We sell switchgear to electricians and housing companies, who now ask us for car charging in drives and car parks.
Please design a wall-mounted AC charging point for electric cars, with its own lead.

1. Output: 22 kW, three-phase 400 V, 50 Hz, 32 A for eight hours at a stretch. Mode 3 to IEC 61851-1, with a Type 2 vehicle connector to IEC 62196-2. The lead reaches at least 6 m.
2. Only a 40 A breaker stands upstream. The unit itself must cut all live conductors, neutral included, at 6 mA DC or 30 mA AC leakage, and when the car's signal or the supply is lost. It must notice a contact that sticks.
3. Drivers start it by card, or by app over Wi-Fi or the mobile network. Energy is metered. Its state can be read from the driver's seat at night.
4. Outdoor use, −30 to +50 °C, IP55, IK10.
5. At most 220 mm wide, 225 mm high and 110 mm deep, and 2.5 kg without the lead. One fitter hangs it alone, using 5 mm wall screws.
6. Supply cables are 17 to 19 mm across and come from below or out of the wall behind. Our fitters' glands are M32 for supply and lead, M20 for data and M25 at the back.
7. It survives a 200 N pull on the lead or the body in any direction, and 100 N on a supply cable from below.
8. With the cover off, a 12 mm test finger touches no live metal.
9. Volume is 50,000 a year. Factory cost should stay under 200 euros, lead included.
10. We press, weld and paint sheet metal, mould plastics, populate boards and run electrical tests. Suppliers give us castings, extrusions, turned and milled parts, rubber, wire forms, cable sets and electronic parts.

---

**What 32 A in a small closed box means**

The car converts the power, so the unit only switches, meters and supervises it. The hard parts are heat in a sealed box, 400 V beside circuits that people touch, and a lead that gets tugged. I budget 14 W of loss. The outside, without the back, is about 0.1 m². At 4.5 W/m²K the air inside rises 14 / (0.1 × 4.5) ≈ 31 K. That allows a closed box without a fan, but leaves little margin at 50 °C.

**A plastic shell, because of the radios and the weight**

A cast aluminium shell would spread heat better. Even at 2 mm, though, it weighs 1.5 times as much as a 3 mm polycarbonate wall (2 × 2.7 against 3 × 1.2). It also needs earthing, and a metal front blocks the card reader and radios. I choose injection moulding, whose tools pay back at 50,000 a year. The tub and cover around the mains are flame-retardant polycarbonate. The bezel and centre panel, which take most of the sun, are ASA.

**Switching on a board, not on a rail**

A rail-mounted contactor and residual-current device are easy to buy. With their rail they stand about 70 mm deep. From the tub's floor at 16 mm they reach 86 mm. The control board and the front above it take another 19 mm, so 5 mm of the allowed 110 is left for the plugs behind that board, where a network jack alone needs about 13. They also add sixteen hand-screwed wire ends, which the price can't carry.

So the mains runs on one 2 mm FR4 board with four layers of 4 oz copper. Two 40 A two-pole relays switch three phases and neutral, and their mirror contacts show a welded pole. Seven tinned copper hoops carry the current through the sensors: three through the metering transformers and four through one leakage toroid. Each hoop is 3.5 mm thick, so 32 A / 9.6 mm² = 3.3 A/mm². In the toroid they stand 10.16 mm apart, which leaves 6.7 mm of air between them.

A leakage trip opens two switches in series with the relay coils and sets a latch, so one shorted transistor can't hold the relays closed.

**Stacking within 99 mm**

Measured from the wall, the power board lies at 24 to 26 mm, a clear mains guard at 57 to 59, the control board at 80 to 81.6, the cover's deck at 92.5 to 95 and the front face at 99. The relays and the leakage sensor stand through the guard. Five 7 mm holes let a screwdriver reach the supply terminals. The 21 mm between guard and control board holds the ribbon and the network cable.

**Light through a cover without holes**

The driver reads the state from a lit ring 142 mm wide. A separate lens let into a dark cover would add almost half a metre of joint to seal. I mould the whole cover clear and leave its deck closed, then bond an opal polycarbonate ring on top. The 42 lamps sit on the control board about 11 mm apart. The ring is 13.4 mm in front of the board's face, so neighbouring lamps overlap. The bezel and panel hide the rest of the clear part. A painted ABS trim fills the gap between ring and panel.

**Keeping water out**

A 2 mm tongue on the tub presses a foam ring in the cover's groove. The foam is 4 mm high and 2.8 mm remains when the cover meets its four bosses, a squeeze of 30%. Closing it takes about 630 mm × 2 mm × 0.1 MPa ≈ 125 N, which is little for four M4 screws. Those screws lie inside the seal, so each gets an O-ring under its head, 1 mm thick in a 0.8 mm recess. A membrane over a 3 mm hole evens out the pressure.

**Cables from below**

The entry wall sits 17 mm up inside a shroud, which hides the grommets and keeps rain off them. The two M32 holes are 76 mm apart with the M20 between them. Above each M32 a toothed saddle clamps the cable against a cradle of 10.5 mm radius, which takes cables up to 21 mm. On the 16 mm lead the jaws close to 14 mm, so the sheath is creased by 2 mm. The earth core has the most slack and lets go last.

**Hanging it alone**

Screwing the housing straight to the wall means holding it while driving screws, and four more holes to seal. Instead the fitter screws up a plate of glass-filled nylon, lowers the unit 9 mm onto two prongs and drives two lug screws from the sides.

- A 200 N pull at the top edge puts 200 × 159.5 / 134.5 = 237 N on the prongs. Each is 16 × 3 mm and 8 mm long. Loaded at the tip it sees 118.5 × 8 / 24 = 40 MPa, against roughly 100 MPa for damp nylon of this grade.
- The same pull at the shroud's mouth puts 253 N on the two lug screws. Each bears on about 2.4 × 3.5 mm of plate, which gives 15 MPa.

**A bezel that comes off for service**

The bezel hooks over a barb at the top and takes one screw below. Its sprung eye is 1.5 mm thick and bends about 1 mm over 15 mm, a strain of 1.5 × 1.5 × 1 / 15² = 1%, which ASA stands.

**A place for the idle lead**

Left on the ground, 7 m of lead trips people, and IEC 61851-1 wants a place to store the connector. So a moulded cup goes on the wall, held by two 5 mm screws through its floor. It takes about 70 g of ASA and a mould of its own.

The connector's nose is 62.8 mm across and has 0.4 to 0.8 mm to spare all round. It can sag by only about 2°, so friction should keep it in. Between the wall and the cup's 120 mm rim are 52 mm, enough for three turns of the 16 mm lead side by side. With two more in the grooves between them that makes five loops 350 mm across, or 5 × π × 0.35 = 5.5 m; the other 1.5 m runs to the unit and the connector. The cup sits 300 mm to the side of the unit's middle, so that the loops hang clear of it.

**What is bought**

The lead comes complete with its connector, 7 m long. Relays, sensors, terminals, the 12 V supply module, grommets, vent, inserts, O-rings and screws are also bought.

**Order of assembly**

1. Populate and test the boards. Thread the hoops through their sensors and solder them in a jig.
2. Set inserts, grommets and vent in the tub, then screw in the power board.
3. Feed in and connect the lead, tighten the saddles, fit the guard and tape down the ribbon.
4. Bond ring, trim, panel and gasket to the cover and screw in the control board.
5. Plug in the ribbon, close the cover, and test insulation and tripping.
6. On site, hang the unit, drive the lug screws, wire the supply with the cover off, close it, fit the bezel, then screw the holder to the wall.

**Check against the brief**

1. Output: conductors are sized for 32 A. Eight hours at 50 °C is to be tested, in the sun as well; the air inside would reach about 81 °C in the shade, and the controller may then lower the current. That would miss the 32 A, so everything electrical in the box, lead cores included, must be bought for full load in air at least that hot before release, which may raise its price. The metering transformers and the leakage sensor are called up for air at 85 °C. The model sets no such rating for the boards' other parts or the lead's cores, which their suppliers must confirm; until then the eight hours at 50 °C count as missed. The supply's cores end in the same air, so the fitting instructions rule out common PVC, which stands only 70 °C. They must also name cables that carry 32 A in that air, and these are still to be found. Mode 3 signalling and the connector's fit are to be tested. Lead: met, 7 m. A wall holder stores it and the connector; how well the connector stays in is to be tested.
2. Tripping and stuck contacts: provided, to be tested. So is the cut-off when the car's signal or the supply is lost. Whether the relays survive a short circuit until the 40 A breaker clears it isn't shown; its let-through energy must be compared with their rating. The board's relay pattern must be matched to the relay we buy.
3. Card, radios and metering: provided. Range through the front and visibility at night are to be tested.
4. IP55, IK10 and the cold end: to be tested. The broad, flat deck is the place to watch under a 20 J blow.
5. Size: met, 198 × 201 × 99 mm; the holder hangs apart. Mass: estimated under 2 kg, to be weighed. Hanging alone: met by the prongs, and the plate has four 5.5 mm holes for the 5 mm wall screws.
6. Cables and glands: met from below, with holes of 32.3 and 20.3 mm. Behind, the M25 gland is missed: the 25.3 mm hole is there, but the 13 mm to the wall is too little for a gland's body outside. A rear cable therefore relies on a membrane grommet, to be tested. Turned round, the gland would strike the power board, whose edge lies 13 mm from the hole's middle. A gland about 18 mm in radius needs the board cut back by at least 5 mm and its copper laid out afresh, which is still to be worked out and isn't in the model. Will your fitters accept our grommet there instead of their M25 gland? Network and meter cables share the M20 entry, so using both needs a two-hole gland.
7. Pulls: the sums above don't yet prove that the prongs and lugs hold a pull straight off the wall. They leave out hot nylon, the prongs' sharp roots and the thin strip of plate in front of each lug hole. These must be worked out before release, and the roots rounded or the strip thickened if they fall short. Downward, sideways, upward and corner pulls, the tub's side of both joints, a pull on the bezel alone and one on the holder are to be tested. The saddles' grip is to be tested. A supply from behind is held only by the wall.
8. Finger safety: to be tested, above all below the guard's lower edge, where the cores enter. There 31 mm stay open above the power board, so the finger gets in. Either the terminals' housings must cover all live metal within its reach, or the guard needs a skirt, which isn't in the model yet.
9. Cost: not costed, so the 200 euros are unproven until parts, lead and labour are added up. Relays on the board, one closed clear cover and a lead bought complete serve it.

Some weak spots stay open. The lug screws lie 10.5 mm from the wall and need a slim driver. The cover has no tether, and its screws and O-rings can drop. A lost ring lets water in, so screws and rings must be made captive. The bonded front pieces can't be replaced singly. The bezel's eye has no stop against being lifted too far, and needs one.

design.py (build123d, millimetres) builds the pieces and their assembly, and ends with product, the parts list, where each made piece names the folder of its shop programs. Its other words: bodies: what moves as one, the first standing still; joins: how the copies of a body hold; joints: a tree, each at 0 in the pose drawn; after: joints that move first; loose: taken away before the rest moves; cables: drawn only; order: each copy with the way it comes from, and how far; show: about six seconds of the product at work; stands: false if it is held, hung or bolted down; mounted: what a wall, door or bench holds; along: threaded on before the wire is fixed; yearly: how many are made in a year; spec: the ratings, loads, sizes and flows of such a product; tools: tool points with their payload; harnesses: wires and cables with their ends, holds and runs, cut to length.

FILE: design.py
"""Wall-mounted 22 kW AC vehicle charger. Pieces are drawn with x to the right, y up from the halo's middle and z out of the wall."""
import math

from build123d import *

CUT = Mode.SUBTRACT
BASE = (Align.CENTER, Align.CENTER, Align.MIN)
WALL, SKIN, RIB, PLAY, DRAFT = 3, 2.5, 1.5, 0.3, 1
SHUT_OFF = 4  # lean of a window's sides, where the mould's halves shut on each other
SMALL_PILOT, LARGE_PILOT, PILOT_DEPTH = 2.5, 2.8, 8.9  # for 3 and 3.5 mm thread-forming screws

# Rounded squares: half width, half diagonal, radius of the flanks
PLATE, RIM, HALO = (86.5, 93, 130), (94, 108, 220), (71, 79.5, 230)
POWER_BOARD, GUARD = (84, 89.5, 125), (85, 97, 200)

# Levels from the wall
PLATE_Z, BACK_Z, SKIRT_ROOT, BEZEL_Z, FRONT_Z = 6, 13, 21, 68, 99
POWER_Z, GUARD_Z, RIM_Z, SEAT_Z, CONTROL_Z, SHOULDER_Z, DECK_Z = 24, 57, 72, 79, 80, 87, 95
POWER_T, GUARD_T, CONTROL_T = 2, 2, 1.6
POWER_TOP, GUARD_TOP = POWER_Z + POWER_T, GUARD_Z + GUARD_T

# Control sections of the two bowls: level, rounded square, lean of the wall, extra bulge of the lower flank
TUB_ROWS = [(BACK_Z, (82, 84.5, 105), 90, 0), (18, (91.5, 96, 140), 30, 0), (30, (93, 106, 210), 6, 0), (RIM_Z, RIM, 0, 0)]
BEZEL_ROWS = [(BEZEL_Z, (99, 113, 225), 0, 3), (93, (98, 112.5, 225), -24, 3), (97, (93.5, 108, 225), -68, 2.5),
              (FRONT_Z, (72, 80.5, 230), -90, 0)]

# Front
HALO_W, TRIM_W, TRIM_FOOT, SEAM = 4.5, 1.2, 3, 0.2
PANEL_Z = FRONT_Z - SKIN + SEAM  # the panel stands on its ribs, clear of the trim's foot
TAB_W, TAB_Y, TAB_R = 31.5, 59.5, 6
LED_COUNT = 42  # 11 apart and 12 behind the halo, so that their light merges
LOCK_Z, LOCK_SEAT, LOCK_PAD = 81, -98.7, -97  # screw under the bezel
CATCH_Y, CATCH_Z, CATCH_W, CATCH_H, EYE_W = 97.4, 54, 8, 4, 26  # barb on top of the tub and its eye
DECK_INSET, DECK_RIB_PITCH, DECK_RIB_L, PANEL_RIBS, SPRUE_D = 16, 30, 120, (14, 27, 40), 4
GATE_W, GATE_T, GATE_ROOM = 8, 1.2, 0.6  # halo, trim and panel are gated from behind, over pockets in the cover

# Seal and cover screws
GROOVE, TONGUE, LIP = (0.5, 3.6), (0.9, 2.9), 1
GASKET_Z, GASKET_H, SQUEEZE = 72.7, 4, 0.3
CORNER, CORNER_Z = 68, SEAT_Z - SKIN
INSERT_D, INSERT_HOLE, INSERT_L, CORNER_BOSS_D = 5, 4.6, 8, 10
KEY_Y = RIM[0] - 4  # a rib in the tub lets the cover seat only upright
RING_BORE, RING_CORD, RING_SEAT_D, RING_SEAT_H = 4, 1, 6.4, 0.8
SIDES = (-1, 1)
CORNERS = [(i * CORNER, j * CORNER) for i in SIDES for j in SIDES]

# Cable entries
SHROUD_L, SHROUD_W, SHROUD_Y = 128, 52, -96.5
ENTRY_X, ENTRY_Y, ENTRY_Z = (SHROUD_L - SHROUD_W) / 2, -79.5, 40  # centred in the shroud's ends, 45 free for a gland
DATA_Z = 47  # the network cable passes over the supply module
M32, M25, M20 = 32.3, 25.3, 20.3  # holes for glands with EN 60423 threads
REAR_ENTRY, VENT, VENT_D = (-ENTRY_X, -44), (0, -40), 3

# Cable clamps: shut on their bosses they grip 15 to 16, standing open a supply of up to 21
LEAD_D, SADDLE_Y, SADDLE_SPAN, SADDLE_W, SADDLE_T = 16, -64, 34, 12, 4.5
JAW_R, JAW_OPEN, TOOTH_H, TOOTH_PITCH = 10.5, 14, 1.2, 6
JAW_Z = JAW_OPEN - LEAD_D / 2 - JAW_R
BRACE_Z, BRACE_L = 23, 26
SADDLES = [(i * ENTRY_X, SADDLE_Y) for i in (1, -1)]
SADDLE_SCREWS = [(x + i * SADDLE_SPAN / 2, y) for x, y in SADDLES for i in SIDES]

# Wall fixing
PLATE_FOOT, LUG_Y, LUG_TOP = -71.5, -52, 16
LUG_SEAT, LUG_SCREW_Y, LUG_Z, LUG_RECESS_D = 66, -60.5, 10.5, 7.6
LUG_PLAY, LUG_DEPTH, LEAD_IN = 0.4, 15.5, 3
PRONG_X, PRONG_Y, PRONG_Z, PRONG_W, PRONG_L = 22, 70, 11, 16, 8
WALL_HOLES = [(i * 60, y) for i in SIDES for y in (48, -32)]
PLATE_RIBS = [(0, y) for y in (PLATE_FOOT + 1, -15, 38)]

# Boards
BOARD_SCREWS, GUARD_SCREWS = [(-18, -26), (18, -26)], [(-75, -14), (73, -35.5), (-26, 77), (26, 77)]
POWER_SCREWS = BOARD_SCREWS + GUARD_SCREWS
CONTROL_SCREWS = [(i * 46, j * 46) for i in SIDES for j in SIDES]
POWER_FOOT, POWER_NOTCH, POWER_TAB_W, POWER_TAB_Y = -50, (-22, -31), 20, -59
POWER_HEADER, CONTROL_HEADER, PILOT_TERMINAL = (73, 5), (56, 5), (63, -42.5)  # pin 1 of each
RIBBON = "+12V +12V GND GND TRIP TEST I1 I2 I3 I_BACK TEMP WELD V1 V2 V3 VN +3V3 ARM RELAY GND BUS_A BUS_B CP GND"
RIBBON_Y = POWER_HEADER[1] - 5.5 * 2.54
RIBBON_RISE, RIBBON_PAD, RIBBON_LOOP = [(84, 43), (83, 54), (74, 60)], 60, [(24, 60), (18, 66), (24, 72)]
BAY_X, BAY_L = 68, 41  # the ribbon's own well in the guard
JACK, JACK_PEGS = (0, 8), 11.43  # in line with the data entry
POLE, TERMINAL_X, TERMINAL_Y = 10.16, 40, -7
RESTS = [(i * (TERMINAL_X + POLE / 2), -15) for i in SIDES]  # take the screwdriver's push at the terminals
RELAY_Y, RELAY_W, RELAY_L = 47, 30, 35
GUARD_EDGES = [(100, -42), (14, -21)]
SENSOR_X, SENSOR_Y, SENSOR_L = TERMINAL_X + POLE / 2, 19, 10
CT_XS = [-TERMINAL_X - 15 * k for k in range(3)]
SENSOR_XS = [TERMINAL_X + POLE * k for k in (-1, 0, 1, 2)]
HOOP_D, HOOP_SPAN, HOOP_H, HOOP_R, HOOP_TAIL, HOOP_HOLE = 3.5, 22, 14, 6, 4, 3.8

# Vehicle connector, IEC 62196-2 Type 2: x, y, tube, pin
WELL_D, WELL_FLAT, WELL_DEPTH, NOSE_WALL, TUBE_BACK = 51.8, 18.9, 35.5, 5.5, 8
CONTACTS = [(0, 0, 13.8, 6)] + [(i * x, y, *d) for i in SIDES for x, y, *d in ((16, 0, 13.8, 6), (8, -13.9, 13.8, 6), (8, 11.2, 9.3, 3))]
BARREL_D, BARREL_L, GRIP_L, GRIP_ANGLE = 68, 85, 150, 30
CAP_T, CAP_L = 2, 15
HOLDER_X, HOLDER_L, HOLDER_RIM, HOLDER_SCREW = -300, 55, 120, 22  # so far aside that the hung lead clears the charger
HEIGHT = 240


def squircle(size, z=0, inset=0, bulge=0):
    """A rounded square of eight tangent arcs."""
    half, diagonal, flank = (v - inset for v in size)
    a, b = flank - half, flank - diagonal
    centre = (a * a - b * b) / (math.sqrt(8) * b - 2 * a)
    radius = diagonal - centre * math.sqrt(2)
    points = []
    for k, reach in enumerate((half, half, half, half + bulge)):
        turn = 2 * math.atan2(reach - radius - centre, centre)
        x, y = centre + radius * math.cos(turn), centre + radius * math.sin(turn)
        points += [Vector(*p, z).rotate(Axis.Z, 90 * k) for p in ((x, -y), (reach, 0), (x, y))]
        points.append(Vector(diagonal, 0, z).rotate(Axis.Z, 90 * k + 45))
    return Face(Wire([Edge.make_three_point_arc(*(points * 2)[k:k + 3]) for k in range(0, 16, 2)]))


def lofted(faces):
    return Solid.make_loft([f.outer_wire() for f in faces], ruled=True)


def bowl(rows, depth=0):
    """The smooth body that the control sections shape, or the one that lies so deep under its skin."""
    sections, patches = [], []
    for (z, size, lean, bulge), mitre in zip(rows, (1, 1.15, 1.15, 1)):
        shift = Vector(depth * mitre, 0).rotate(Axis.Z, lean)
        sections.append(squircle(size, z + shift.Y, shift.X, bulge))
    for arcs in zip(*(s.edges() for s in sections)):
        weights = [(a % 0).dot(a % 0.5) for a in arcs]
        poles = [[a @ 0, a.arc_center + (a @ 0.5 - a.arc_center) / w, a @ 1] for a, w in zip(arcs, weights)]
        patches.append(Face.make_bezier_surface(poles, [[1, w, 1] for w in weights]))
    return Solid(Shell([sections[0], *patches, sections[-1]]))


def slab(size, root, tip, inset=0, draft=DRAFT):
    return lofted([squircle(size, root, inset), squircle(size, tip, inset + abs(tip - root) * math.tan(math.radians(draft)))])


def band(size, root, tip, outer, inner, draft=DRAFT):
    """A wall between two insets that thins from root to tip."""
    return slab(size, root, tip, outer, draft) - slab(size, root, tip, inner, -draft)


def post(d, root, tip):
    """A drafted boss or core pin, d across at its tip."""
    length = abs(tip - root)
    return Solid.make_cone(d / 2 + length / 100, d / 2, length, Plane((0, 0, root), z_dir=(0, 0, tip - root)))


def level(y, z=0):
    """The plane across the charger at height y; its normal points down."""
    return Plane((0, y, z), x_dir=(1, 0, 0), z_dir=(0, -1, 0))


def edges_at(body, z):
    return body.edges().filter_by(lambda e: all(abs((e @ t).Z - z) < 0.01 for t in (0, 0.5, 1)))


def footed_post(d, root, tip, radius):
    """A post with a rounded root, on a disc that lies in the floor."""
    stem, disc = post(d, root, tip), post(d + 3 * radius, root, root - 0.5)
    body = stem + disc
    return body.fillet(radius, edges_at(body, root).sort_by(SortBy.LENGTH)[:1])


def blended_cut(body, tool, radius):
    """The body less the tool, rounded where the two meet."""
    rest = body - tool
    return rest.fillet(radius, new_edges(body, tool, combined=rest))


def dome(depth=0):
    """The cover's raised middle."""
    body = lofted([squircle(RIM, RIM_Z + PLAY, GROOVE[1] - 0.5 + depth), squircle(RIM, SHOULDER_Z - depth / 2, GROOVE[1] + depth),
                   squircle(RIM, DECK_Z - depth, DECK_INSET + depth / 3)])
    return body.fillet(2 * SKIN - depth, edges_at(body, SHOULDER_Z - depth / 2) + edges_at(body, DECK_Z - depth))


def tab(gap=0):
    """Outline of the trim's tab, running on into the halo."""
    with BuildSketch(Plane.XY.offset(DECK_Z)) as outline:
        with Locations((0, TAB_Y + 10)):
            RectangleRounded(TAB_W + 2 * gap, 20 + 2 * gap, TAB_R + gap)
    return outline.sketch


HALO_LINE = squircle(HALO, inset=HALO_W / 2).outer_wire()
HALO_TOP = HALO_LINE.param_at_point((0, HALO[0] - HALO_W / 2, 0))
LEDS = [tuple(HALO_LINE @ ((HALO_TOP + k / LED_COUNT) % 1))[:2] for k in range(LED_COUNT)]
LUGS = [Pos(i * LUG_SEAT, LUG_SCREW_Y, LUG_Z) * Rot(0, i * 90, 0) for i in SIDES]
LOCK = level(LOCK_SEAT, LOCK_Z).location
ENTRIES = [level(ENTRY_Y, z).location * Pos(x, 0) for x, z in ((-ENTRY_X, ENTRY_Z), (0, DATA_Z), (ENTRY_X, ENTRY_Z))]
PRONGS = [(i * PRONG_X, 0) for i in SIDES]


def make_wall_plate():
    with BuildPart() as plate:
        add(slab(PLATE, 0, LUG_TOP))
        split(bisect_by=level(PLATE_FOOT).rotated((-DRAFT, 0, 0)), keep=Keep.BOTTOM)
        # a ribbed tray; two lugs stay standing on its rim, hollowed to the tub, and their seats flare to guide it in
        with BuildSketch(Plane((0, LUG_SCREW_Y, WALL))):
            inner, outer = LUG_SEAT - SKIN, LUG_SEAT + PLAY
            Polygon((inner, -6.5), (outer, -6.5), (outer, 4.2), (outer + LEAD_IN, 8), (inner + LEAD_IN, 8), (inner, 4.2), align=None)
            mirror(about=Plane.YZ)
        seats = extrude(amount=LUG_TOP, taper=DRAFT, mode=Mode.PRIVATE)
        with BuildSketch(Plane.XY.offset(WALL)):
            with Locations(*PRONGS):
                Rectangle(2, 200)
            with Locations(*PLATE_RIBS):
                Rectangle(200, 2.2)
        ribs = extrude(amount=PLATE_Z - WALL, mode=Mode.PRIVATE)
        add(slab(PLATE, WALL, LUG_TOP, WALL, -DRAFT) - seats - ribs, mode=CUT)
        with BuildSketch(Plane.XY.offset(PLATE_Z)):
            with Locations((0, LUG_Y)):
                Rectangle(200, 150, align=(Align.CENTER, Align.MIN))
        extrude(amount=LUG_TOP, taper=-DRAFT, mode=CUT)
        add(bowl(TUB_ROWS, -0.5), mode=CUT)
        # prongs, each over a window
        with BuildSketch(Plane((0, PRONG_Y + 0.1, WALL))):
            with Locations(*PRONGS):
                Rectangle(PRONG_W + 1, 4.5, align=(Align.CENTER, Align.MAX))
        extrude(amount=PRONG_Z + 1.6 - WALL, taper=DRAFT)
        add(prong_windows(), mode=CUT)
        with BuildSketch(level(PRONG_Y - 1, PRONG_Z)):
            with Locations(*PRONGS):
                Rectangle(PRONG_W, WALL)
        prongs = extrude(amount=-PRONG_L - 1, mode=Mode.PRIVATE)
        for prong in prongs.solids():
            tip = prong.edges().group_by(Axis.Y)[-1]
            add(prong.chamfer(0.8, None, tip.filter_by(Axis.X)) & prong.chamfer(LEAD_IN, None, tip.filter_by(Axis.Z)))
        # holes for 5 mm wall screws; a slot lets a rear cable drop with the tub
        with Locations(*WALL_HOLES):
            add(post(5.5, PLATE_Z, 0), mode=CUT)
        with BuildSketch():
            with Locations(REAR_ENTRY), Locations((0, (PRONG_L + 1) / 2)):
                SlotCenterToCenter(PRONG_L + 1, M25, rotation=90)
        extrude(amount=PLATE_Z, taper=-DRAFT, mode=CUT)
        with Locations(*LUGS):
            add([post(LUG_RECESS_D, 10, 0), post(3.9, 1, -3)], mode=CUT)
    return plate.part


def prong_windows():
    with BuildPart() as windows:
        with BuildSketch(Plane((0, PRONG_Y, PRONG_Z))):
            with Locations(*PRONGS):
                Rectangle(PRONG_W + 2, PRONG_L + 0.5, align=(Align.CENTER, Align.MIN))
        extrude(amount=-PRONG_Z - 1, taper=-SHUT_OFF)
    return windows.part


def shroud(inset, top, taper):
    with BuildPart() as body:
        with BuildSketch(level(SHROUD_Y, ENTRY_Z)):
            SlotOverall(SHROUD_L - 2 * inset, SHROUD_W - 2 * inset)
        extrude(amount=SHROUD_Y - top, taper=taper)
    return body.part


def tub_room(depth=WALL):
    """The tub's inside, less the shelf that carries the grommets."""
    shelf = shroud(WALL - depth, SADDLE_Y, 0).split(level(ENTRY_Y + depth, ENTRY_Z).rotated((DRAFT, 0, 0)))
    return blended_cut(bowl(TUB_ROWS, depth), shelf, WALL / 2)


def make_tub():
    skirt_z, floor = PLATE_Z + PLAY, BACK_Z + WALL
    with BuildPart() as skirt:
        add(band(PLATE, SKIRT_ROOT, skirt_z, 0, SKIN))
        split(bisect_by=level(LUG_Y + 0.5, skirt_z).rotated((DRAFT, 0, 0)), keep=Keep.BOTTOM)
        # sleeves for the prongs and blocks for the lug screws
        with BuildSketch(Plane.XY.offset(skirt_z)):
            with Locations((0, PRONG_Y + 0.1)), Locations(*PRONGS):
                Rectangle(PRONG_W + 6, 20, align=(Align.CENTER, Align.MIN))
        add(extrude(amount=9, taper=-DRAFT, mode=Mode.PRIVATE) & slab(PLATE, floor, 0, 1))
        with BuildSketch(Plane((0, LUG_SCREW_Y, skirt_z))):
            with GridLocations(2 * (LUG_SEAT - SKIN - LUG_PLAY - 6), 0, 2, 1):
                RectangleRounded(12, 7.5, 1.5)
        extrude(amount=11, taper=-DRAFT)
    with BuildPart() as bosses:
        with Locations(*CORNERS):
            add(post(CORNER_BOSS_D, floor, CORNER_Z))
            add(post(3.7, CORNER_Z, floor), mode=CUT)
        with BuildSketch(Plane.XY.offset(RIM_Z - 1)):
            with PolarLocations(RIM[1] - 4, 4, 45):
                Rectangle(9, RIB)
        extrude(amount=-36, taper=-0.5)
        with BuildSketch(Plane((0, KEY_Y, CORNER_Z - 0.5))):
            Rectangle(RIB, 4)
        extrude(amount=POWER_Z - CORNER_Z, taper=-0.5)
        with Locations(*POWER_SCREWS):
            add(footed_post(6.5, floor, POWER_Z, WALL / 3))
        with Locations(*RESTS):
            add(footed_post(WALL, floor, POWER_Z, WALL / 3))
        add(bowl(TUB_ROWS, WALL / 2) + slab(RIM, RIM_Z - 2, SEAT_Z, 4), mode=Mode.INTERSECT)
    with BuildPart() as cradles:  # of the cable clamps
        with Locations(*SADDLE_SCREWS):
            add(post(9.5, BACK_Z, ENTRY_Z))
        with BuildSketch(Plane.XY.offset(BRACE_Z)):
            with Locations(*SADDLE_SCREWS):
                Rectangle(RIB, BRACE_L)
        extrude(amount=BACK_Z - BRACE_Z, taper=-DRAFT)
        with BuildSketch(Plane.XY.offset(ENTRY_Z)):
            with Locations(*SADDLES):
                Rectangle(SADDLE_SPAN, 2.2)
        extrude(amount=BACK_Z - ENTRY_Z, taper=-0.5)
        with Locations(*SADDLES), Locations((0, 0, ENTRY_Z + JAW_R - LEAD_D / 2)):
            Cylinder(JAW_R, BRACE_L, rotation=(90, 0, 0), mode=CUT)
        add(bowl(TUB_ROWS, WALL / 2), mode=Mode.INTERSECT)
    with BuildPart() as tub:
        add(bowl(TUB_ROWS))
        add(shroud(0, SADDLE_Y, -DRAFT))
        fillet(tub.edges(Select.NEW), 2)
        add(skirt)
        add(tub_room(), mode=CUT)
        add(shroud(WALL, ENTRY_Y, DRAFT), mode=CUT)
        fillet(tub.faces().sort_by(Axis.Y)[0].inner_wires()[0].edges(), 1)  # where the lead may rub
        add(band(RIM, RIM_Z, GASKET_Z + SQUEEZE * GASKET_H, *TONGUE))  # sealing tongue
        add(post(SPRUE_D, BACK_Z, skirt_z))
        with BuildSketch(Plane.YZ):
            with Locations((CATCH_Y, CATCH_Z)):
                Polygon((-5, 0), (0, 0), (0, 1), (-1.5, CATCH_H), (-5, CATCH_H + 0.2), align=None)
        extrude(amount=CATCH_W / 2, both=True)
        for place, d in zip(ENTRIES, (M32, M20, M32)):
            with Locations(place):
                Hole(d / 2, WALL + 0.5)
        for spot, d in ((REAR_ENTRY, M25), (VENT, VENT_D)):
            with Locations(spot):
                add(post(d, floor, BACK_Z), mode=CUT)
        with Locations(*LUGS):
            add(post(LARGE_PILOT, 0, -LUG_DEPTH), mode=CUT)
        add(prong_slots(), mode=CUT)
        add(bosses)
        add(cradles)
        fillet(tub.edges(Select.NEW), WALL / 4)
        with Locations(*CORNERS):
            with Locations((0, 0, CORNER_Z)):
                Hole(INSERT_HOLE / 2, INSERT_L + 1)
        with Locations(*POWER_SCREWS):
            add(post(SMALL_PILOT, POWER_Z, POWER_Z - PILOT_DEPTH), mode=CUT)
        with Locations(*SADDLE_SCREWS):
            add(post(LARGE_PILOT - 0.2, ENTRY_Z, floor + 1), mode=CUT)  # 2.8 to 3.1 where the thread bites
    return tub.part


def prong_slots(length=18):
    with BuildPart() as slots:
        with BuildSketch(level(PRONG_Y - 0.5, PRONG_Z)):
            with Locations(*PRONGS):
                Rectangle(PRONG_W + 2 * PLAY, WALL + PLAY)
        extrude(amount=-length, taper=-DRAFT)
    return slots.part


def make_gasket():  # soft closed-cell polyurethane foam, about 130 N to shut
    with BuildPart() as gasket:
        with BuildSketch():
            add(squircle(RIM, inset=GROOVE[0]))
            add(squircle(RIM, inset=GROOVE[1]), mode=CUT)
        extrude(amount=GASKET_H)
        fillet(gasket.edges().filter_by(GeomType.CIRCLE), 0.7)
    return gasket.part


def screw_bays(depth=0):
    """The four corner recesses of the cover."""
    with BuildPart() as bays:
        with BuildSketch(Plane.XY.offset(SEAT_Z - depth)):
            with PolarLocations(CORNER * math.sqrt(2) + 10, 4, 45):
                SlotCenterToCenter(20, 13 + 2 * depth)
        extrude(amount=20, taper=-DRAFT)
        if depth:
            fillet(edges_at(bays, SEAT_Z - depth), SKIN / 2 + depth)
    return bays.part


def make_cover():  # clear, so that the lamps shine through its closed deck
    ceiling, crest = DECK_Z - SKIN, FRONT_Z - SKIN - PLAY
    with BuildPart() as cover:
        add(dome())
        add(slab(RIM, RIM_Z + PLAY, SEAT_Z, -LIP))
        add(screw_bays(), mode=CUT)
        seat = cover.faces().filter_by(Axis.Z).sort_by(Axis.Z)[1]
        fillet(seat.inner_wires()[0].edges(), SKIN / 2)
        with BuildSketch(Plane((0, LOCK_PAD, LOCK_Z - 3))):
            Rectangle(6.5, 8, align=(Align.CENTER, Align.MIN))
        extrude(amount=6.2, taper=DRAFT)
        # a pad inside keeps the bezel screw's hole blind
        with BuildSketch(Plane((0, LOCK_PAD + PILOT_DEPTH, LOCK_Z - 2.5))):
            Rectangle(5, 3)
        pad = extrude(amount=ceiling - LOCK_Z, taper=-DRAFT, mode=Mode.PRIVATE)
        add(blended_cut(dome(SKIN), screw_bays(SKIN), SKIN / 2) - pad, mode=CUT)
        add(band(RIM, RIM_Z, GASKET_Z + GASKET_H, *GROOVE), mode=CUT)
        # pockets take the gates' vestiges, whichever way round the halo is laid
        with BuildSketch(Plane.XY.offset(DECK_Z)):
            with PolarLocations(HALO[0], 4):
                RectangleRounded(2 * PANEL_RIBS[0], GATE_W + 2, 1)
        pockets = extrude(amount=-GATE_ROOM, taper=DRAFT, mode=Mode.PRIVATE)
        add(pockets & slab(HALO, DECK_Z, ceiling, -0.2), mode=CUT)
        add(band(HALO, DECK_Z, crest, -RIB - 0.2, -0.2))  # locates the halo, backs the bezel
        add(post(SPRUE_D, DECK_Z, crest))
        # four pips centre the trim's foot and the panel's outer rib
        with BuildSketch(Plane.XY.offset(DECK_Z)):
            foot = HALO_W + SEAM + TRIM_W + TRIM_FOOT
            with PolarLocations(HALO[1] - (foot + PANEL_RIBS[0]) / 2, 4, 45):
                SlotOverall(PANEL_RIBS[0] - foot - PLAY, RIB)
        extrude(amount=1.2, taper=DRAFT)
        with BuildSketch(Plane((0, KEY_Y - 1, CORNER_Z))):
            Rectangle(2 * RIB, 4)
        extrude(amount=RIM_Z - CORNER_Z, taper=-DRAFT, mode=CUT)
        with BuildSketch(Plane.XY.offset(ceiling)):
            with GridLocations(DECK_RIB_PITCH, 0, 3, 1):
                Rectangle(RIB, DECK_RIB_L)
            with GridLocations(0, DECK_RIB_PITCH, 1, 3):
                Rectangle(DECK_RIB_L, RIB)
        extrude(amount=-4, taper=DRAFT)
        with Locations(*CONTROL_SCREWS):
            add(post(6.2, ceiling, CONTROL_Z + CONTROL_T))
            add(post(SMALL_PILOT, CONTROL_Z, ceiling), mode=CUT)
        with Locations(*CORNERS):
            add([post(4.3, SEAT_Z, CORNER_Z), post(RING_SEAT_D, SEAT_Z, SEAT_Z - RING_SEAT_H)], mode=CUT)
        with Locations(LOCK):
            add(post(SMALL_PILOT, 0, LOCK_SEAT - LOCK_PAD - PILOT_DEPTH), mode=CUT)
    return cover.part


def make_bezel():
    with BuildPart() as bezel:
        add(bowl(BEZEL_ROWS))
        with BuildSketch(Plane((0, LOCK_PAD, LOCK_Z - 5))):
            Rectangle(10, 5, align=(Align.CENTER, Align.MAX))
        screw_pad = extrude(amount=14, taper=-DRAFT, mode=Mode.PRIVATE)
        add(bowl(BEZEL_ROWS, SKIN) - screw_pad, mode=CUT)
        add(slab(HALO, DECK_Z, FRONT_Z + 1, -0.25), mode=CUT)
        with Locations(LOCK):
            add([post(7, 4, 0), post(3.4, 1, -3)], mode=CUT)
        # a sprung eye drops over the barb and is lifted off with a fingernail
        with BuildSketch(Plane((0, CATCH_Y - 0.25, BEZEL_Z))):
            Rectangle(EYE_W, RIB)
        extrude(amount=CATCH_Z - WALL - BEZEL_Z, taper=0.6)
        add(catch_window(), mode=CUT)
    return bezel.part


def catch_window(reach=4):
    return Solid.make_box(CATCH_W + 1, reach, CATCH_H, Plane((-(CATCH_W + 1) / 2, CATCH_Y - 1.2, CATCH_Z - 0.1)))


def make_halo():
    with BuildPart() as halo:
        add(band(HALO, DECK_Z, FRONT_Z - 0.2, 0, HALO_W))
    return halo.part


def make_trim():
    outer, inner = HALO_W + SEAM, HALO_W + SEAM + TRIM_W
    with BuildPart() as trim:
        add(slab(HALO, DECK_Z, FRONT_Z, outer))
        fillet(trim.edges().group_by(Axis.Z)[-1], 0.4)
        badge = extrude(tab(), FRONT_Z - DECK_Z, taper=DRAFT, mode=Mode.PRIVATE)
        add(slab(HALO, FRONT_Z, FRONT_Z - SKIN, inner) - badge, mode=CUT)
        # foot under the panel, and the tab's hollow back
        add(slab(HALO, FRONT_Z, DECK_Z, inner + TRIM_FOOT) - badge, mode=CUT)
        add(extrude(tab(-RIB), SKIN, taper=DRAFT, mode=Mode.PRIVATE) & slab(HALO, DECK_Z, FRONT_Z, outer + RIB), mode=CUT)
    return trim.part


def make_panel():
    with BuildPart() as panel:
        add(slab(HALO, PANEL_Z, FRONT_Z, HALO_W + TRIM_W + 2 * SEAM))
        with BuildSketch(Plane((0, TAB_Y - SEAM, PANEL_Z))):  # a fin at the notch takes the gate
            Rectangle(GATE_W, 2 * GATE_T)
        extrude(amount=DECK_Z - PANEL_Z, taper=DRAFT)
        extrude(tab(SEAM), 5, mode=CUT)
        # bonding ribs
        for inset in PANEL_RIBS:
            add(band(HALO, PANEL_Z, DECK_Z, inset, inset + RIB))
    return panel.part


def make_saddle():  # two blunt teeth crease the sheath over the tub's cradle
    with BuildPart() as saddle:
        with BuildSketch():
            SlotCenterToCenter(SADDLE_SPAN, SADDLE_W)
        extrude(amount=JAW_OPEN, taper=DRAFT)
        with BuildSketch(Plane.XZ) as arch:
            with Locations((0, JAW_Z)):
                Circle(JAW_R + TOOTH_H / 2 + SADDLE_T)
            Rectangle(2 * SADDLE_SPAN, 2 * SADDLE_T)
            fillet(arch.vertices().filter_by(lambda v: abs(v.X) < SADDLE_SPAN / 2), 1)
        extrude(amount=SADDLE_W, both=True, mode=Mode.INTERSECT)
        with BuildSketch(Plane.XY.offset(JAW_Z)):
            Rectangle(JAW_R + TOOTH_H, SADDLE_W + 2, align=(Align.MIN, Align.CENTER))
            with Locations((JAW_R + TOOTH_H / 2, 0)), GridLocations(0, TOOTH_PITCH, 1, 2):
                Trapezoid(3.6, TOOTH_H, 45, rotation=90, mode=CUT)
        revolve(axis=Axis((0, 0, JAW_Z), (0, 1, 0)), mode=CUT)
        with GridLocations(SADDLE_SPAN, 0, 2, 1):
            add(post(3.9, SADDLE_T, 0), mode=CUT)
    return saddle.part


def guard_wells():
    well = post(7, GUARD_TOP, POWER_TOP + GUARD_T)
    return [Pos(spot) * well.fillet(0.6, edges_at(well, POWER_TOP + GUARD_T)) for spot in GUARD_SCREWS]


def make_guard():  # keeps fingers, ribbon and network cable off the mains parts; air passes round its edge
    with BuildPart() as guard:
        with BuildSketch(Plane.XY.offset(GUARD_Z)):
            add(squircle(GUARD))
            with Locations(*GUARD_EDGES):
                RectangleRounded(200, 80, 2, align=Align.MAX, mode=CUT)
            with Locations(*CORNERS):
                Circle(CORNER_BOSS_D / 2 + 2, mode=CUT)
            with Locations((BAY_X, RIBBON_Y)):
                RectangleRounded(30, BAY_L, GUARD_T / 2, align=(Align.MIN, Align.CENTER), mode=CUT)
            # the relays' and the sensor's cases stand through it, and a screwdriver reaches the supply terminal
            with Locations((0, RELAY_Y + 4)):
                RectangleRounded(RELAY_W + 2, 2 * RELAY_L + 10, 1, mode=CUT)
            with Locations((SENSOR_X, SENSOR_Y)):
                RectangleRounded(34, SENSOR_L + 2, 1, mode=CUT)
            with Locations((-TERMINAL_X, TERMINAL_Y)), GridLocations(POLE, 0, 5, 1):
                Circle(3.5, mode=CUT)
        extrude(amount=GUARD_T)
        with BuildSketch(Plane((BAY_X, RIBBON_Y - BAY_L / 2, GUARD_Z))) as screen:
            Polygon((0, 0), (0, BAY_L), (15, BAY_L), (15, BAY_L + GUARD_T), (-GUARD_T, BAY_L + GUARD_T), (-GUARD_T, 0), align=None)
            for out in (0, GUARD_T):
                fillet(screen.vertices().sort_by_distance((-out, BAY_L + out))[0], GUARD_T / 2 + out)
        extrude(amount=GUARD_Z - POWER_TOP - 0.5, dir=(0, 0, -1), taper=0.6)
        fillet(edges_at(guard, GUARD_Z).sort_by_distance((BAY_X - GUARD_T, RIBBON_Y, GUARD_Z))[0], GUARD_T / 2)
        with Locations(*GUARD_SCREWS):
            add(post(9.6, GUARD_Z, POWER_TOP))
            fillet(guard.edges(Select.LAST).group_by(Axis.Z)[-1], 0.8)
            add(post(3.4, POWER_TOP, POWER_TOP + GUARD_T), mode=CUT)
        add(guard_wells(), mode=CUT)
    return guard.part


def make_power_board():
    with BuildPart() as board:
        with BuildSketch():
            add(squircle(POWER_BOARD))
            with Locations((100, POWER_TAB_Y), (-POWER_TAB_W / 2, POWER_FOOT), (200 + POWER_TAB_W / 2, POWER_FOOT), POWER_NOTCH):
                RectangleRounded(200, 60, 2, align=Align.MAX, mode=CUT)
            with Locations((SENSOR_X, SENSOR_Y)):
                RectangleRounded(39, SENSOR_L + 0.6, 1, mode=CUT)
            with Locations(*POWER_SCREWS):
                Circle(1.6, mode=CUT)
            with Locations(*[(x, SENSOR_Y) for x in CT_XS + SENSOR_XS]), GridLocations(0, HOOP_SPAN, 1, 2):
                Circle(HOOP_HOLE / 2, mode=CUT)
        extrude(amount=POWER_T)
    return board.part


def make_control_board():
    with BuildPart() as board:
        with BuildSketch():
            add(squircle(HALO, inset=-4))
            with Locations(*CONTROL_SCREWS):
                Circle(1.6, mode=CUT)
            with Locations(JACK), GridLocations(JACK_PEGS, 0, 2, 1):  # pegs of the RJ45 jack
                Circle(1.6, mode=CUT)
        extrude(amount=CONTROL_T)
    return board.part


def make_hoop():  # carries one pole through a sensor
    end = HOOP_SPAN / 2
    with BuildPart() as hoop:
        with BuildLine(Plane.YZ):
            FilletPolyline((-end, -HOOP_TAIL), (-end, HOOP_H), (end, HOOP_H), (end, -HOOP_TAIL), radius=HOOP_R)
        with BuildSketch(Plane((0, -end, -HOOP_TAIL))):
            Circle(HOOP_D / 2)
        sweep()
    return hoop.part


def make_toroid(d, window, length, foot_w, foot_h):  # cased sensor
    with BuildPart() as toroid:
        with BuildSketch(Plane.XZ):
            Rectangle(foot_w, foot_h, align=(Align.CENTER, Align.MIN))
            with Locations((0, HOOP_H)):
                Circle(d / 2)
                Circle(window / 2, mode=CUT)
        extrude(amount=length / 2, both=True)
    return toroid.part


def make_grommet(hole, bore=0):  # shut by a membrane until a cable is pushed through
    r = hole / 2 + 0.5
    with BuildPart() as grommet:
        with BuildSketch(Plane.XZ):
            Polygon((bore / 2, -2.5), (r + 1.5, -2.5), (r + 1.5, 0), (r, 0), (r, WALL), (r + 1.2, WALL), (r - 1, WALL + 3),
                    (r - 3, WALL + 3), (r - 3, -0.5), (bore / 2, -0.5), align=None)
            if bore:  # a tapered sleeve eases the lead's bend
                Polygon((bore / 2, -2.5), (bore / 2, -16), (bore / 2 + 2.5, -16), (r - 3, -2.5), align=None)
        revolve(axis=Axis.Z)
    return grommet.part


def make_screw(d, length, head_d, head_h):
    with BuildPart() as screw:
        Cylinder(head_d / 2, head_h, align=BASE)
        fillet(screw.edges().sort_by(Axis.Z)[-1], head_h / 2)
        with Locations((0, 0, -length)):
            Cylinder(d / 2, length, align=BASE)
        with Locations((0, 0, head_h)), PolarLocations(0, 2, angular_range=180):
            Box(d, d / 4, head_h, mode=CUT)
    return screw.part


def make_ring(d, bore, z0, z1):
    with BuildPart() as ring:
        with BuildSketch(Plane.XY.offset(z0)):
            Circle(d / 2)
            Circle(bore / 2, mode=CUT)
        extrude(amount=z1 - z0)
    return ring.part


GRIP = Pos(0, 0, -BARREL_L) * Rot(180 - GRIP_ANGLE, 0, 0)


def nose(wall=0):
    """The outline that lies so far outside the connector's well."""
    with BuildSketch() as outline:
        Circle(WELL_D / 2)
        split(bisect_by=level(WELL_FLAT))
        if wall:
            offset(amount=wall)
    return outline.sketch


def make_cap():
    with BuildPart() as cap:
        extrude(Pos(0, 0, CAP_T) * nose(NOSE_WALL + CAP_T), -CAP_L - CAP_T)
        extrude(nose(NOSE_WALL - 0.2), -CAP_L, mode=CUT)
    return cap.part


def make_connector():
    with BuildPart() as connector:
        extrude(nose(NOSE_WALL), -WELL_DEPTH - 5)
        with BuildSketch(Plane.XZ) as barrel:
            with Locations((0, -WELL_DEPTH - 5)):
                Rectangle(BARREL_D / 2, BARREL_L - 10, align=(Align.MIN, Align.MAX))
            fillet(barrel.vertices().group_by(Axis.X)[-1].sort_by(Axis.Y)[0], 30)
            fillet(barrel.vertices().group_by(Axis.X)[-1].sort_by(Axis.Y)[-1], 2)
        revolve(barrel.sketch.faces(), Axis.Z)
        with BuildSketch(Plane.XZ) as grip:
            Polygon((0, 0), (24, 0), (18, 50), (19, GRIP_L - 40), (13, GRIP_L - 35), (10, GRIP_L), (0, GRIP_L), align=None)
        add(GRIP * revolve(grip.sketch.faces(), Axis.Z, mode=Mode.PRIVATE))
        extrude(nose(), -WELL_DEPTH, mode=CUT)
        for x, y, tube, pin in CONTACTS:
            with Locations((x, y)):
                add(make_ring(tube, pin, -WELL_DEPTH, -TUBE_BACK))
    return connector.part


def make_holder():  # the connector's nose rests in the cup, the lead hangs in loops behind the rim
    bore = WELL_D + 2 * (NOSE_WALL + PLAY)
    with BuildPart() as holder:
        add(post(bore + 2 * WALL, HOLDER_L - WALL / 2, 0))
        add(post(HOLDER_RIM, HOLDER_L - WALL, HOLDER_L))
        add(post(bore, HOLDER_L, WALL), mode=CUT)
        fillet(edges_at(holder, HOLDER_L), 1)
        # holes for 5 mm wall screws
        with Locations((0, HOLDER_SCREW), (0, -HOLDER_SCREW)):
            add(post(5.5, WALL, 0), mode=CUT)
    return holder.part


ON_WALL = Location((0, 0, HEIGHT), (90, 0, 0))
ON_FLOOR = Pos(-150, -90, BARREL_D / 2) * Rot(0, 0, 10) * Rot(0, -90, 0)
TAIL = Plane(ON_FLOOR * GRIP).offset(GRIP_L)
# Net, colour, free length and amps at balanced full load; a single-phase car draws its 32 A on L1 and N instead
CORES = [("PE", "green-yellow", 44, 0), ("N_OUT", "blue", 33, 0), ("L1_OUT", "brown", 32, 32), ("L2_OUT", "black", 35, 32), ("L3_OUT", "grey", 42, 32)]
UP, DOWN, FRONT, BACK, RIGHT, LEFT = (0, 0, 1), (0, 0, -1), (0, -1, 0), (0, 1, 0), (1, 0, 0), (-1, 0, 0)
TETHER = [(WELL_D / 2 + NOSE_WALL + CAP_T, -CAP_L / 2, UP), (BARREL_D / 2, -WELL_DEPTH - 10, DOWN)]  # from cap to connector


def at(x, y, z):
    return ON_WALL * Pos(x, y, z)


def point(x, y, z):
    return at(x, y, z).position


def copies(name, last, first=1):
    return [f"{name}-{k}" for k in range(first, last + 1)]


def put(names, way=FRONT, travel=90):
    return {"put": names if isinstance(names, list) else [names], "from": way, "travel": travel}


def made(folder, material, finish):
    return {"folder": folder, "material": material, "finish": finish}


if __name__ == "__main__":
    hoop, transformer = make_hoop(), make_toroid(14, 6.5, 7, 10, 10)
    saddle, cover_screw = make_saddle(), make_screw(4, 10, 10, 3.1)
    small_screw, guard_screw = (make_screw(3, length, 5.7, 2.5) for length in (10, 12))
    lug_screw, saddle_screw = (make_screw(3.5, length, 6.6, 2.9) for length in (13, 19))
    insert, o_ring = make_ring(INSERT_D, 4, -INSERT_L, 0), Torus((RING_BORE + RING_CORD) / 2, RING_CORD / 2)
    inward = Rot(180, 0, 0)
    assembly = Compound(children=[
        ON_WALL * make_wall_plate(),  # Wall plate-1
        ON_WALL * make_tub(),  # Tub-1
        at(0, 0, GASKET_Z) * make_gasket(),  # Gasket-1
        ON_WALL * make_cover(),  # Cover-1
        ON_WALL * make_bezel(),  # Bezel-1
        ON_WALL * make_halo(),  # Halo-1
        ON_WALL * make_trim(),  # Trim-1
        ON_WALL * make_panel(),  # Panel-1
        ON_WALL * make_guard(),  # Mains guard-1
        *[at(*p, ENTRY_Z) * saddle for p in SADDLES],  # Cable saddle
        at(0, 0, POWER_Z) * make_power_board(),  # Power board-1
        at(0, 0, CONTROL_Z) * make_control_board(),  # Control board-1
        *[at(x, SENSOR_Y, POWER_TOP) * hoop for x in CT_XS + SENSOR_XS],  # Conductor hoop
        *[at(x, SENSOR_Y, POWER_TOP) * transformer for x in CT_XS],  # Current transformer
        at(SENSOR_X, SENSOR_Y, POWER_TOP) * make_toroid(46, 35.5, SENSOR_L, 52, 6),  # Leakage sensor-1
        ON_WALL * ENTRIES[0] * inward * make_grommet(M32),  # Supply grommet-1
        ON_WALL * ENTRIES[1] * inward * make_grommet(M20),  # Data grommet-1
        ON_WALL * ENTRIES[2] * inward * make_grommet(M32, LEAD_D - 2),  # Lead grommet-1
        at(*REAR_ENTRY, BACK_Z) * make_grommet(M25),  # Rear grommet-1
        at(*VENT, BACK_Z + WALL) * Cylinder(6, 0.3, align=BASE),  # Vent membrane-1
        *[at(*p, CORNER_Z) * insert for p in CORNERS],  # Insert
        *[at(*p, SEAT_Z - RING_SEAT_H / 2) * o_ring for p in CORNERS],  # Screw seal
        *[at(*p, SEAT_Z) * cover_screw for p in CORNERS],  # Cover screw
        *[at(*p, POWER_TOP) * small_screw for p in BOARD_SCREWS],  # Board screw
        *[at(*p, CONTROL_Z) * inward * small_screw for p in CONTROL_SCREWS],  # Board screw
        *[at(*p, POWER_TOP + GUARD_T) * guard_screw for p in GUARD_SCREWS],  # Guard screw
        *[at(*p, ENTRY_Z + SADDLE_T) * saddle_screw for p in SADDLE_SCREWS],  # Saddle screw
        *[ON_WALL * place * lug_screw for place in LUGS],  # Lug screw
        ON_WALL * LOCK * small_screw,  # Bezel screw-1
        ON_FLOOR * make_connector(),  # Vehicle connector-1
        ON_FLOOR * make_cap(),  # Connector cap-1
        at(HOLDER_X, 0, 0) * make_holder(),  # Connector holder-1
    ])

GREY = "#3a3a39 plastic"
product = {
    "name": "Wall-mounted 22 kW AC vehicle charger",
    "yearly": 50000,
    "pieces": {
        "Wall plate": made("wall_plate", "PA6-GF30", GREY),
        "Tub": made("tub", "PC V0", GREY),
        "Gasket": made("gasket", "foam", "grey foam"),
        "Cover": made("cover", "PC V0", "clear"),
        "Bezel": made("bezel", "ASA", GREY),
        "Halo": made("halo", "PC", "#62dda4 translucent led diffuser plastic"),
        "Trim": made("trim", "ABS", "#c4c6c8 paint"),
        "Panel": made("panel", "ASA", GREY),
        "Mains guard": made("guard", "PC V0", "clear"),
        "Cable saddle": made("saddle", "PA6-GF30 V0", "black plastic"),
        "Power board": made("power_board", "FR4", "green"),
        "Control board": made("control_board", "FR4", "green"),
        "Conductor hoop": made("hoop", "copper ETP", "tin"),
        "Current transformer": {"bought": "PCB current transformer 40 A, 2000:1, to 85 C", "finish": "black plastic", "grams": 5},
        "Leakage sensor": {"bought": "PCB fluxgate residual current sensor 6 mA DC 30 mA AC, 12 V 0.1 W, to 85 C", "finish": "black plastic", "grams": 25},
        "Supply grommet": {"bought": "membrane grommet M32 IP67", "material": "rubber EPDM", "finish": "black rubber"},
        "Data grommet": {"bought": "membrane grommet M20 IP67", "material": "rubber EPDM", "finish": "black rubber"},
        "Lead grommet": {"bought": "sleeved grommet M32 IP67 for 16 mm cable", "material": "rubber EPDM", "finish": "black rubber"},
        "Rear grommet": {"bought": "membrane grommet M25 IP67", "material": "rubber EPDM", "finish": "black rubber"},
        "Vent membrane": {"bought": "self-adhesive pressure vent 12 mm IP67, polyester-backed", "material": "PET", "finish": "white plastic"},
        "Insert": {"bought": "INSERT M4x8"},
        "Screw seal": {"bought": "ORING 4x1", "material": "rubber EPDM"},
        "Cover screw": {"bought": "collared pan head screw DIN 967 M4x10", "finish": "stainless steel",  # tightened to 0.5 Nm
                        "threads": [{"male": True, "d": 4, "pitch": 0.7, "from": [0, 0, 0], "to": [0, 0, -10]}]},
        "Board screw": {"bought": "TAPPING 3x10"},
        "Guard screw": {"bought": "TAPPING 3x12"},
        "Saddle screw": {"bought": "TAPPING 3.5x19"},
        "Lug screw": {"bought": "TAPPING 3.5x13", "finish": "stainless steel"},
        "Bezel screw": {"bought": "TAPPING 3x10", "finish": "stainless steel"},
        "Vehicle connector": {"bought": "Type 2 plug 32 A 480 V with 220 ohm coding, sold on its 7 m lead", "finish": "black plastic", "grams": 350},
        "Connector cap": {"bought": "Type 2 weather cap with tether", "material": "rubber EPDM", "finish": "black rubber"},
        "Connector holder": made("holder", "ASA", GREY),
    },
    "bodies": {"charger": ["Wall plate-1", "Connector holder-1"], "plug": ["Vehicle connector-1", "Connector cap-1"]},
    "joints": [{"name": "pick up", "type": "slide", "on": "charger", "moves": "plug", "at": TAIL.origin, "axis": UP, "range": [0, 30], "loose": True}],
    "joins": [
        *[[name, "Tub-1", "press"] for name in copies("Insert", 4)],  # pressed in hot
        *[[name, "Cover-1", "glue"] for name in ("Halo-1", "Trim-1", "Panel-1", "Gasket-1")],  # a clear adhesive
        ["Vent membrane-1", "Tub-1", "glue"],
        ["Connector cap-1", "Vehicle connector-1", "press"],
        *[[name, "Power board-1", "solder"] for name in copies("Conductor hoop", 7) + copies("Current transformer", 3) + ["Leakage sensor-1"]],
        ["Bezel-1", "Tub-1", "snap"],
    ],
    "cables": [{"d": 2, "finish": "black cord", "through": [["plug", (ON_FLOOR * Pos(x, 0, z)).position, way] for x, z, way in TETHER]}],
    # The fitter brings the supply under the left saddle to J1, the meter bus to J5 and the network over the guard to its jack
    "harnesses": [
        {"name": "Charging lead", "after": "Vehicle connector-1",
         "ends": {**{net: {"board": "Power board-1", "ref": "J2", "out": DOWN} for net, *_ in CORES},
                  "pilot": {"board": "Power board-1", "ref": "J4", "out": LEFT},
                  "sheath": {"by": "strip", "at": point(ENTRY_X, SADDLE_Y + 12, ENTRY_Z), "along": UP},
                  "car": {"on": "Vehicle connector-1", "by": "lead", "at": TAIL.origin, "out": TAIL.z_dir}},
         "holds": {"saddle": {"by": "Cable saddle-1", "at": point(ENTRY_X, SADDLE_Y, ENTRY_Z), "along": UP, "after": "Cable saddle-1"}},
         "runs": [["car", 450, (150, -120, 55), (130, -45, 65), (55, -40, 85), point(ENTRY_X, SHROUD_Y, ENTRY_Z), "saddle", 12, "sheath"],
                  *[["sheath", length, net] for net, _, length, _ in CORES], ["sheath", 30, "pilot"]],  # earth has the most slack
         "cables": [{"kind": "5x6 + 0.5 PUR charging cable", "d": LEAD_D, "from": "car", "to": "sheath", "amps": 32}],
         "wires": [*[[net, f"sheath.{k}", f"{net}.{k}", f"6 mm2 {colour}", amps] for k, (net, colour, _, amps) in enumerate(CORES, 1)],
                   ["CP", "sheath.6", "pilot.2", "0.5 mm2 white", 0.012]]},
        {"name": "Ribbon", "after": "Guard screw-4",
         "ends": {"power": {"board": "Power board-1", "ref": "J3", "exit": RIGHT},
                  "control": {"board": "Control board-1", "ref": "J1", "exit": LEFT}},
         "holds": {"pad": {"by": "tape", "on": "Mains guard-1", "at": point(RIBBON_PAD, RIBBON_Y, GUARD_TOP + 0.6), "along": LEFT, "row": UP}},
         "runs": [["power", 50, *[point(x, RIBBON_Y, z) for x, z in RIBBON_RISE], "pad", 88, *[point(x, RIBBON_Y, z) for x, z in RIBBON_LOOP], "control"]],
         "cables": [{"kind": "ribbon 24-way", "from": "power", "to": "control", "amps": 0.7}]},
    ],
    "order": [
        put("Wall plate-1"),
        {"group": "charger", "steps": [
            put("Tub-1"),
            put(copies("Insert", 4)),
            put(["Supply grommet-1", "Data grommet-1", "Lead grommet-1"], DOWN, 40),
            put("Rear grommet-1", BACK, 20),
            put("Vent membrane-1"),
            {"group": "power", "steps": [
                put("Power board-1"),
                *[step for k in (1, 2, 3) for step in (
                    {"group": f"phase {k}", "steps": [put(f"Conductor hoop-{k}"), {"put": [f"Current transformer-{k}"], "along": f"Conductor hoop-{k}"}]},
                    put(f"@phase {k}"))],
                {"group": "leakage", "steps": [
                    put("Leakage sensor-1"),
                    *[{"put": [f"Conductor hoop-{k + 4}"], "path": [(shift * POLE, 0, 0), (0, -8, 0), (0, 0, 40)]}
                      for k, shift in ((0, 1), (3, -1), (1, 0.1), (2, -0.1))]]},
                put("@leakage")]},
            put("@power"),
            put(copies("Board screw", 2)),
            put("Vehicle connector-1"),
            put("Connector cap-1", Plane(ON_FLOOR).z_dir, 30),
            put(copies("Cable saddle", 2)),
            put(copies("Saddle screw", 4)),
            put("Mains guard-1"),
            put(copies("Guard screw", 4)),
            {"group": "lid", "steps": [
                put("Cover-1"), put("Halo-1"), put("Trim-1"), put("Panel-1"),
                put("Gasket-1", BACK), put("Control board-1", BACK), put(copies("Board screw", 6, 3), BACK)]},
            put("@lid"),
            put(copies("Screw seal", 4)),
            put(copies("Cover screw", 4))]},
        # on the wall the fitter opens the cover once more to wire the supply
        {"put": ["@charger"], "path": [(0, 0, PRONG_L + 1), (0, -60, 0)]},
        *[put(name, Plane(ON_WALL * place).z_dir, 30) for name, place in zip(copies("Lug screw", 2), LUGS)],
        put("Bezel-1"),
        put("Bezel screw-1", DOWN, 20),
        put("Connector holder-1"),
    ],
    "show": [{"light": True, "seconds": 1}, {"move": {"pick up": 30}, "seconds": 1.5}, {"light": False, "seconds": 0.5},
             {"light": True, "seconds": 1.5}, {"move": {"pick up": 0}, "seconds": 1.5}],
    "stands": False,
    "mounted": ["Wall plate-1", "Connector holder-1"],
    "spec": {
        "volts": 400, "amps": 32, "hz": 50, "watts": 22000, "watts_lost": 14, "ka": 3, "bil_kv": 4, "cooling": "AN", "ip": 55,
        "mates": [["Vehicle connector-1", "type 2 female"],
                  *[["Tub-1", f"gland hole {size}", (ON_WALL * place).position, DOWN] for size, place in zip(("M32", "M20", "M32"), ENTRIES)]],
        "swap": {"pull": UP, "grip": "Tub-1", "release": "two lug screws", "live": False, "tools": True},
        "loads": [{"on": "Cable saddle-1", "newtons": 200, "way": DOWN}, {"on": "Cable saddle-2", "newtons": 100, "way": DOWN},
                  {"on": "Panel-1", "newtons": 250, "way": BACK},
                  *[{"on": "Tub-1", "newtons": 200, "way": way} for way in (FRONT, RIGHT)]],
    },
}
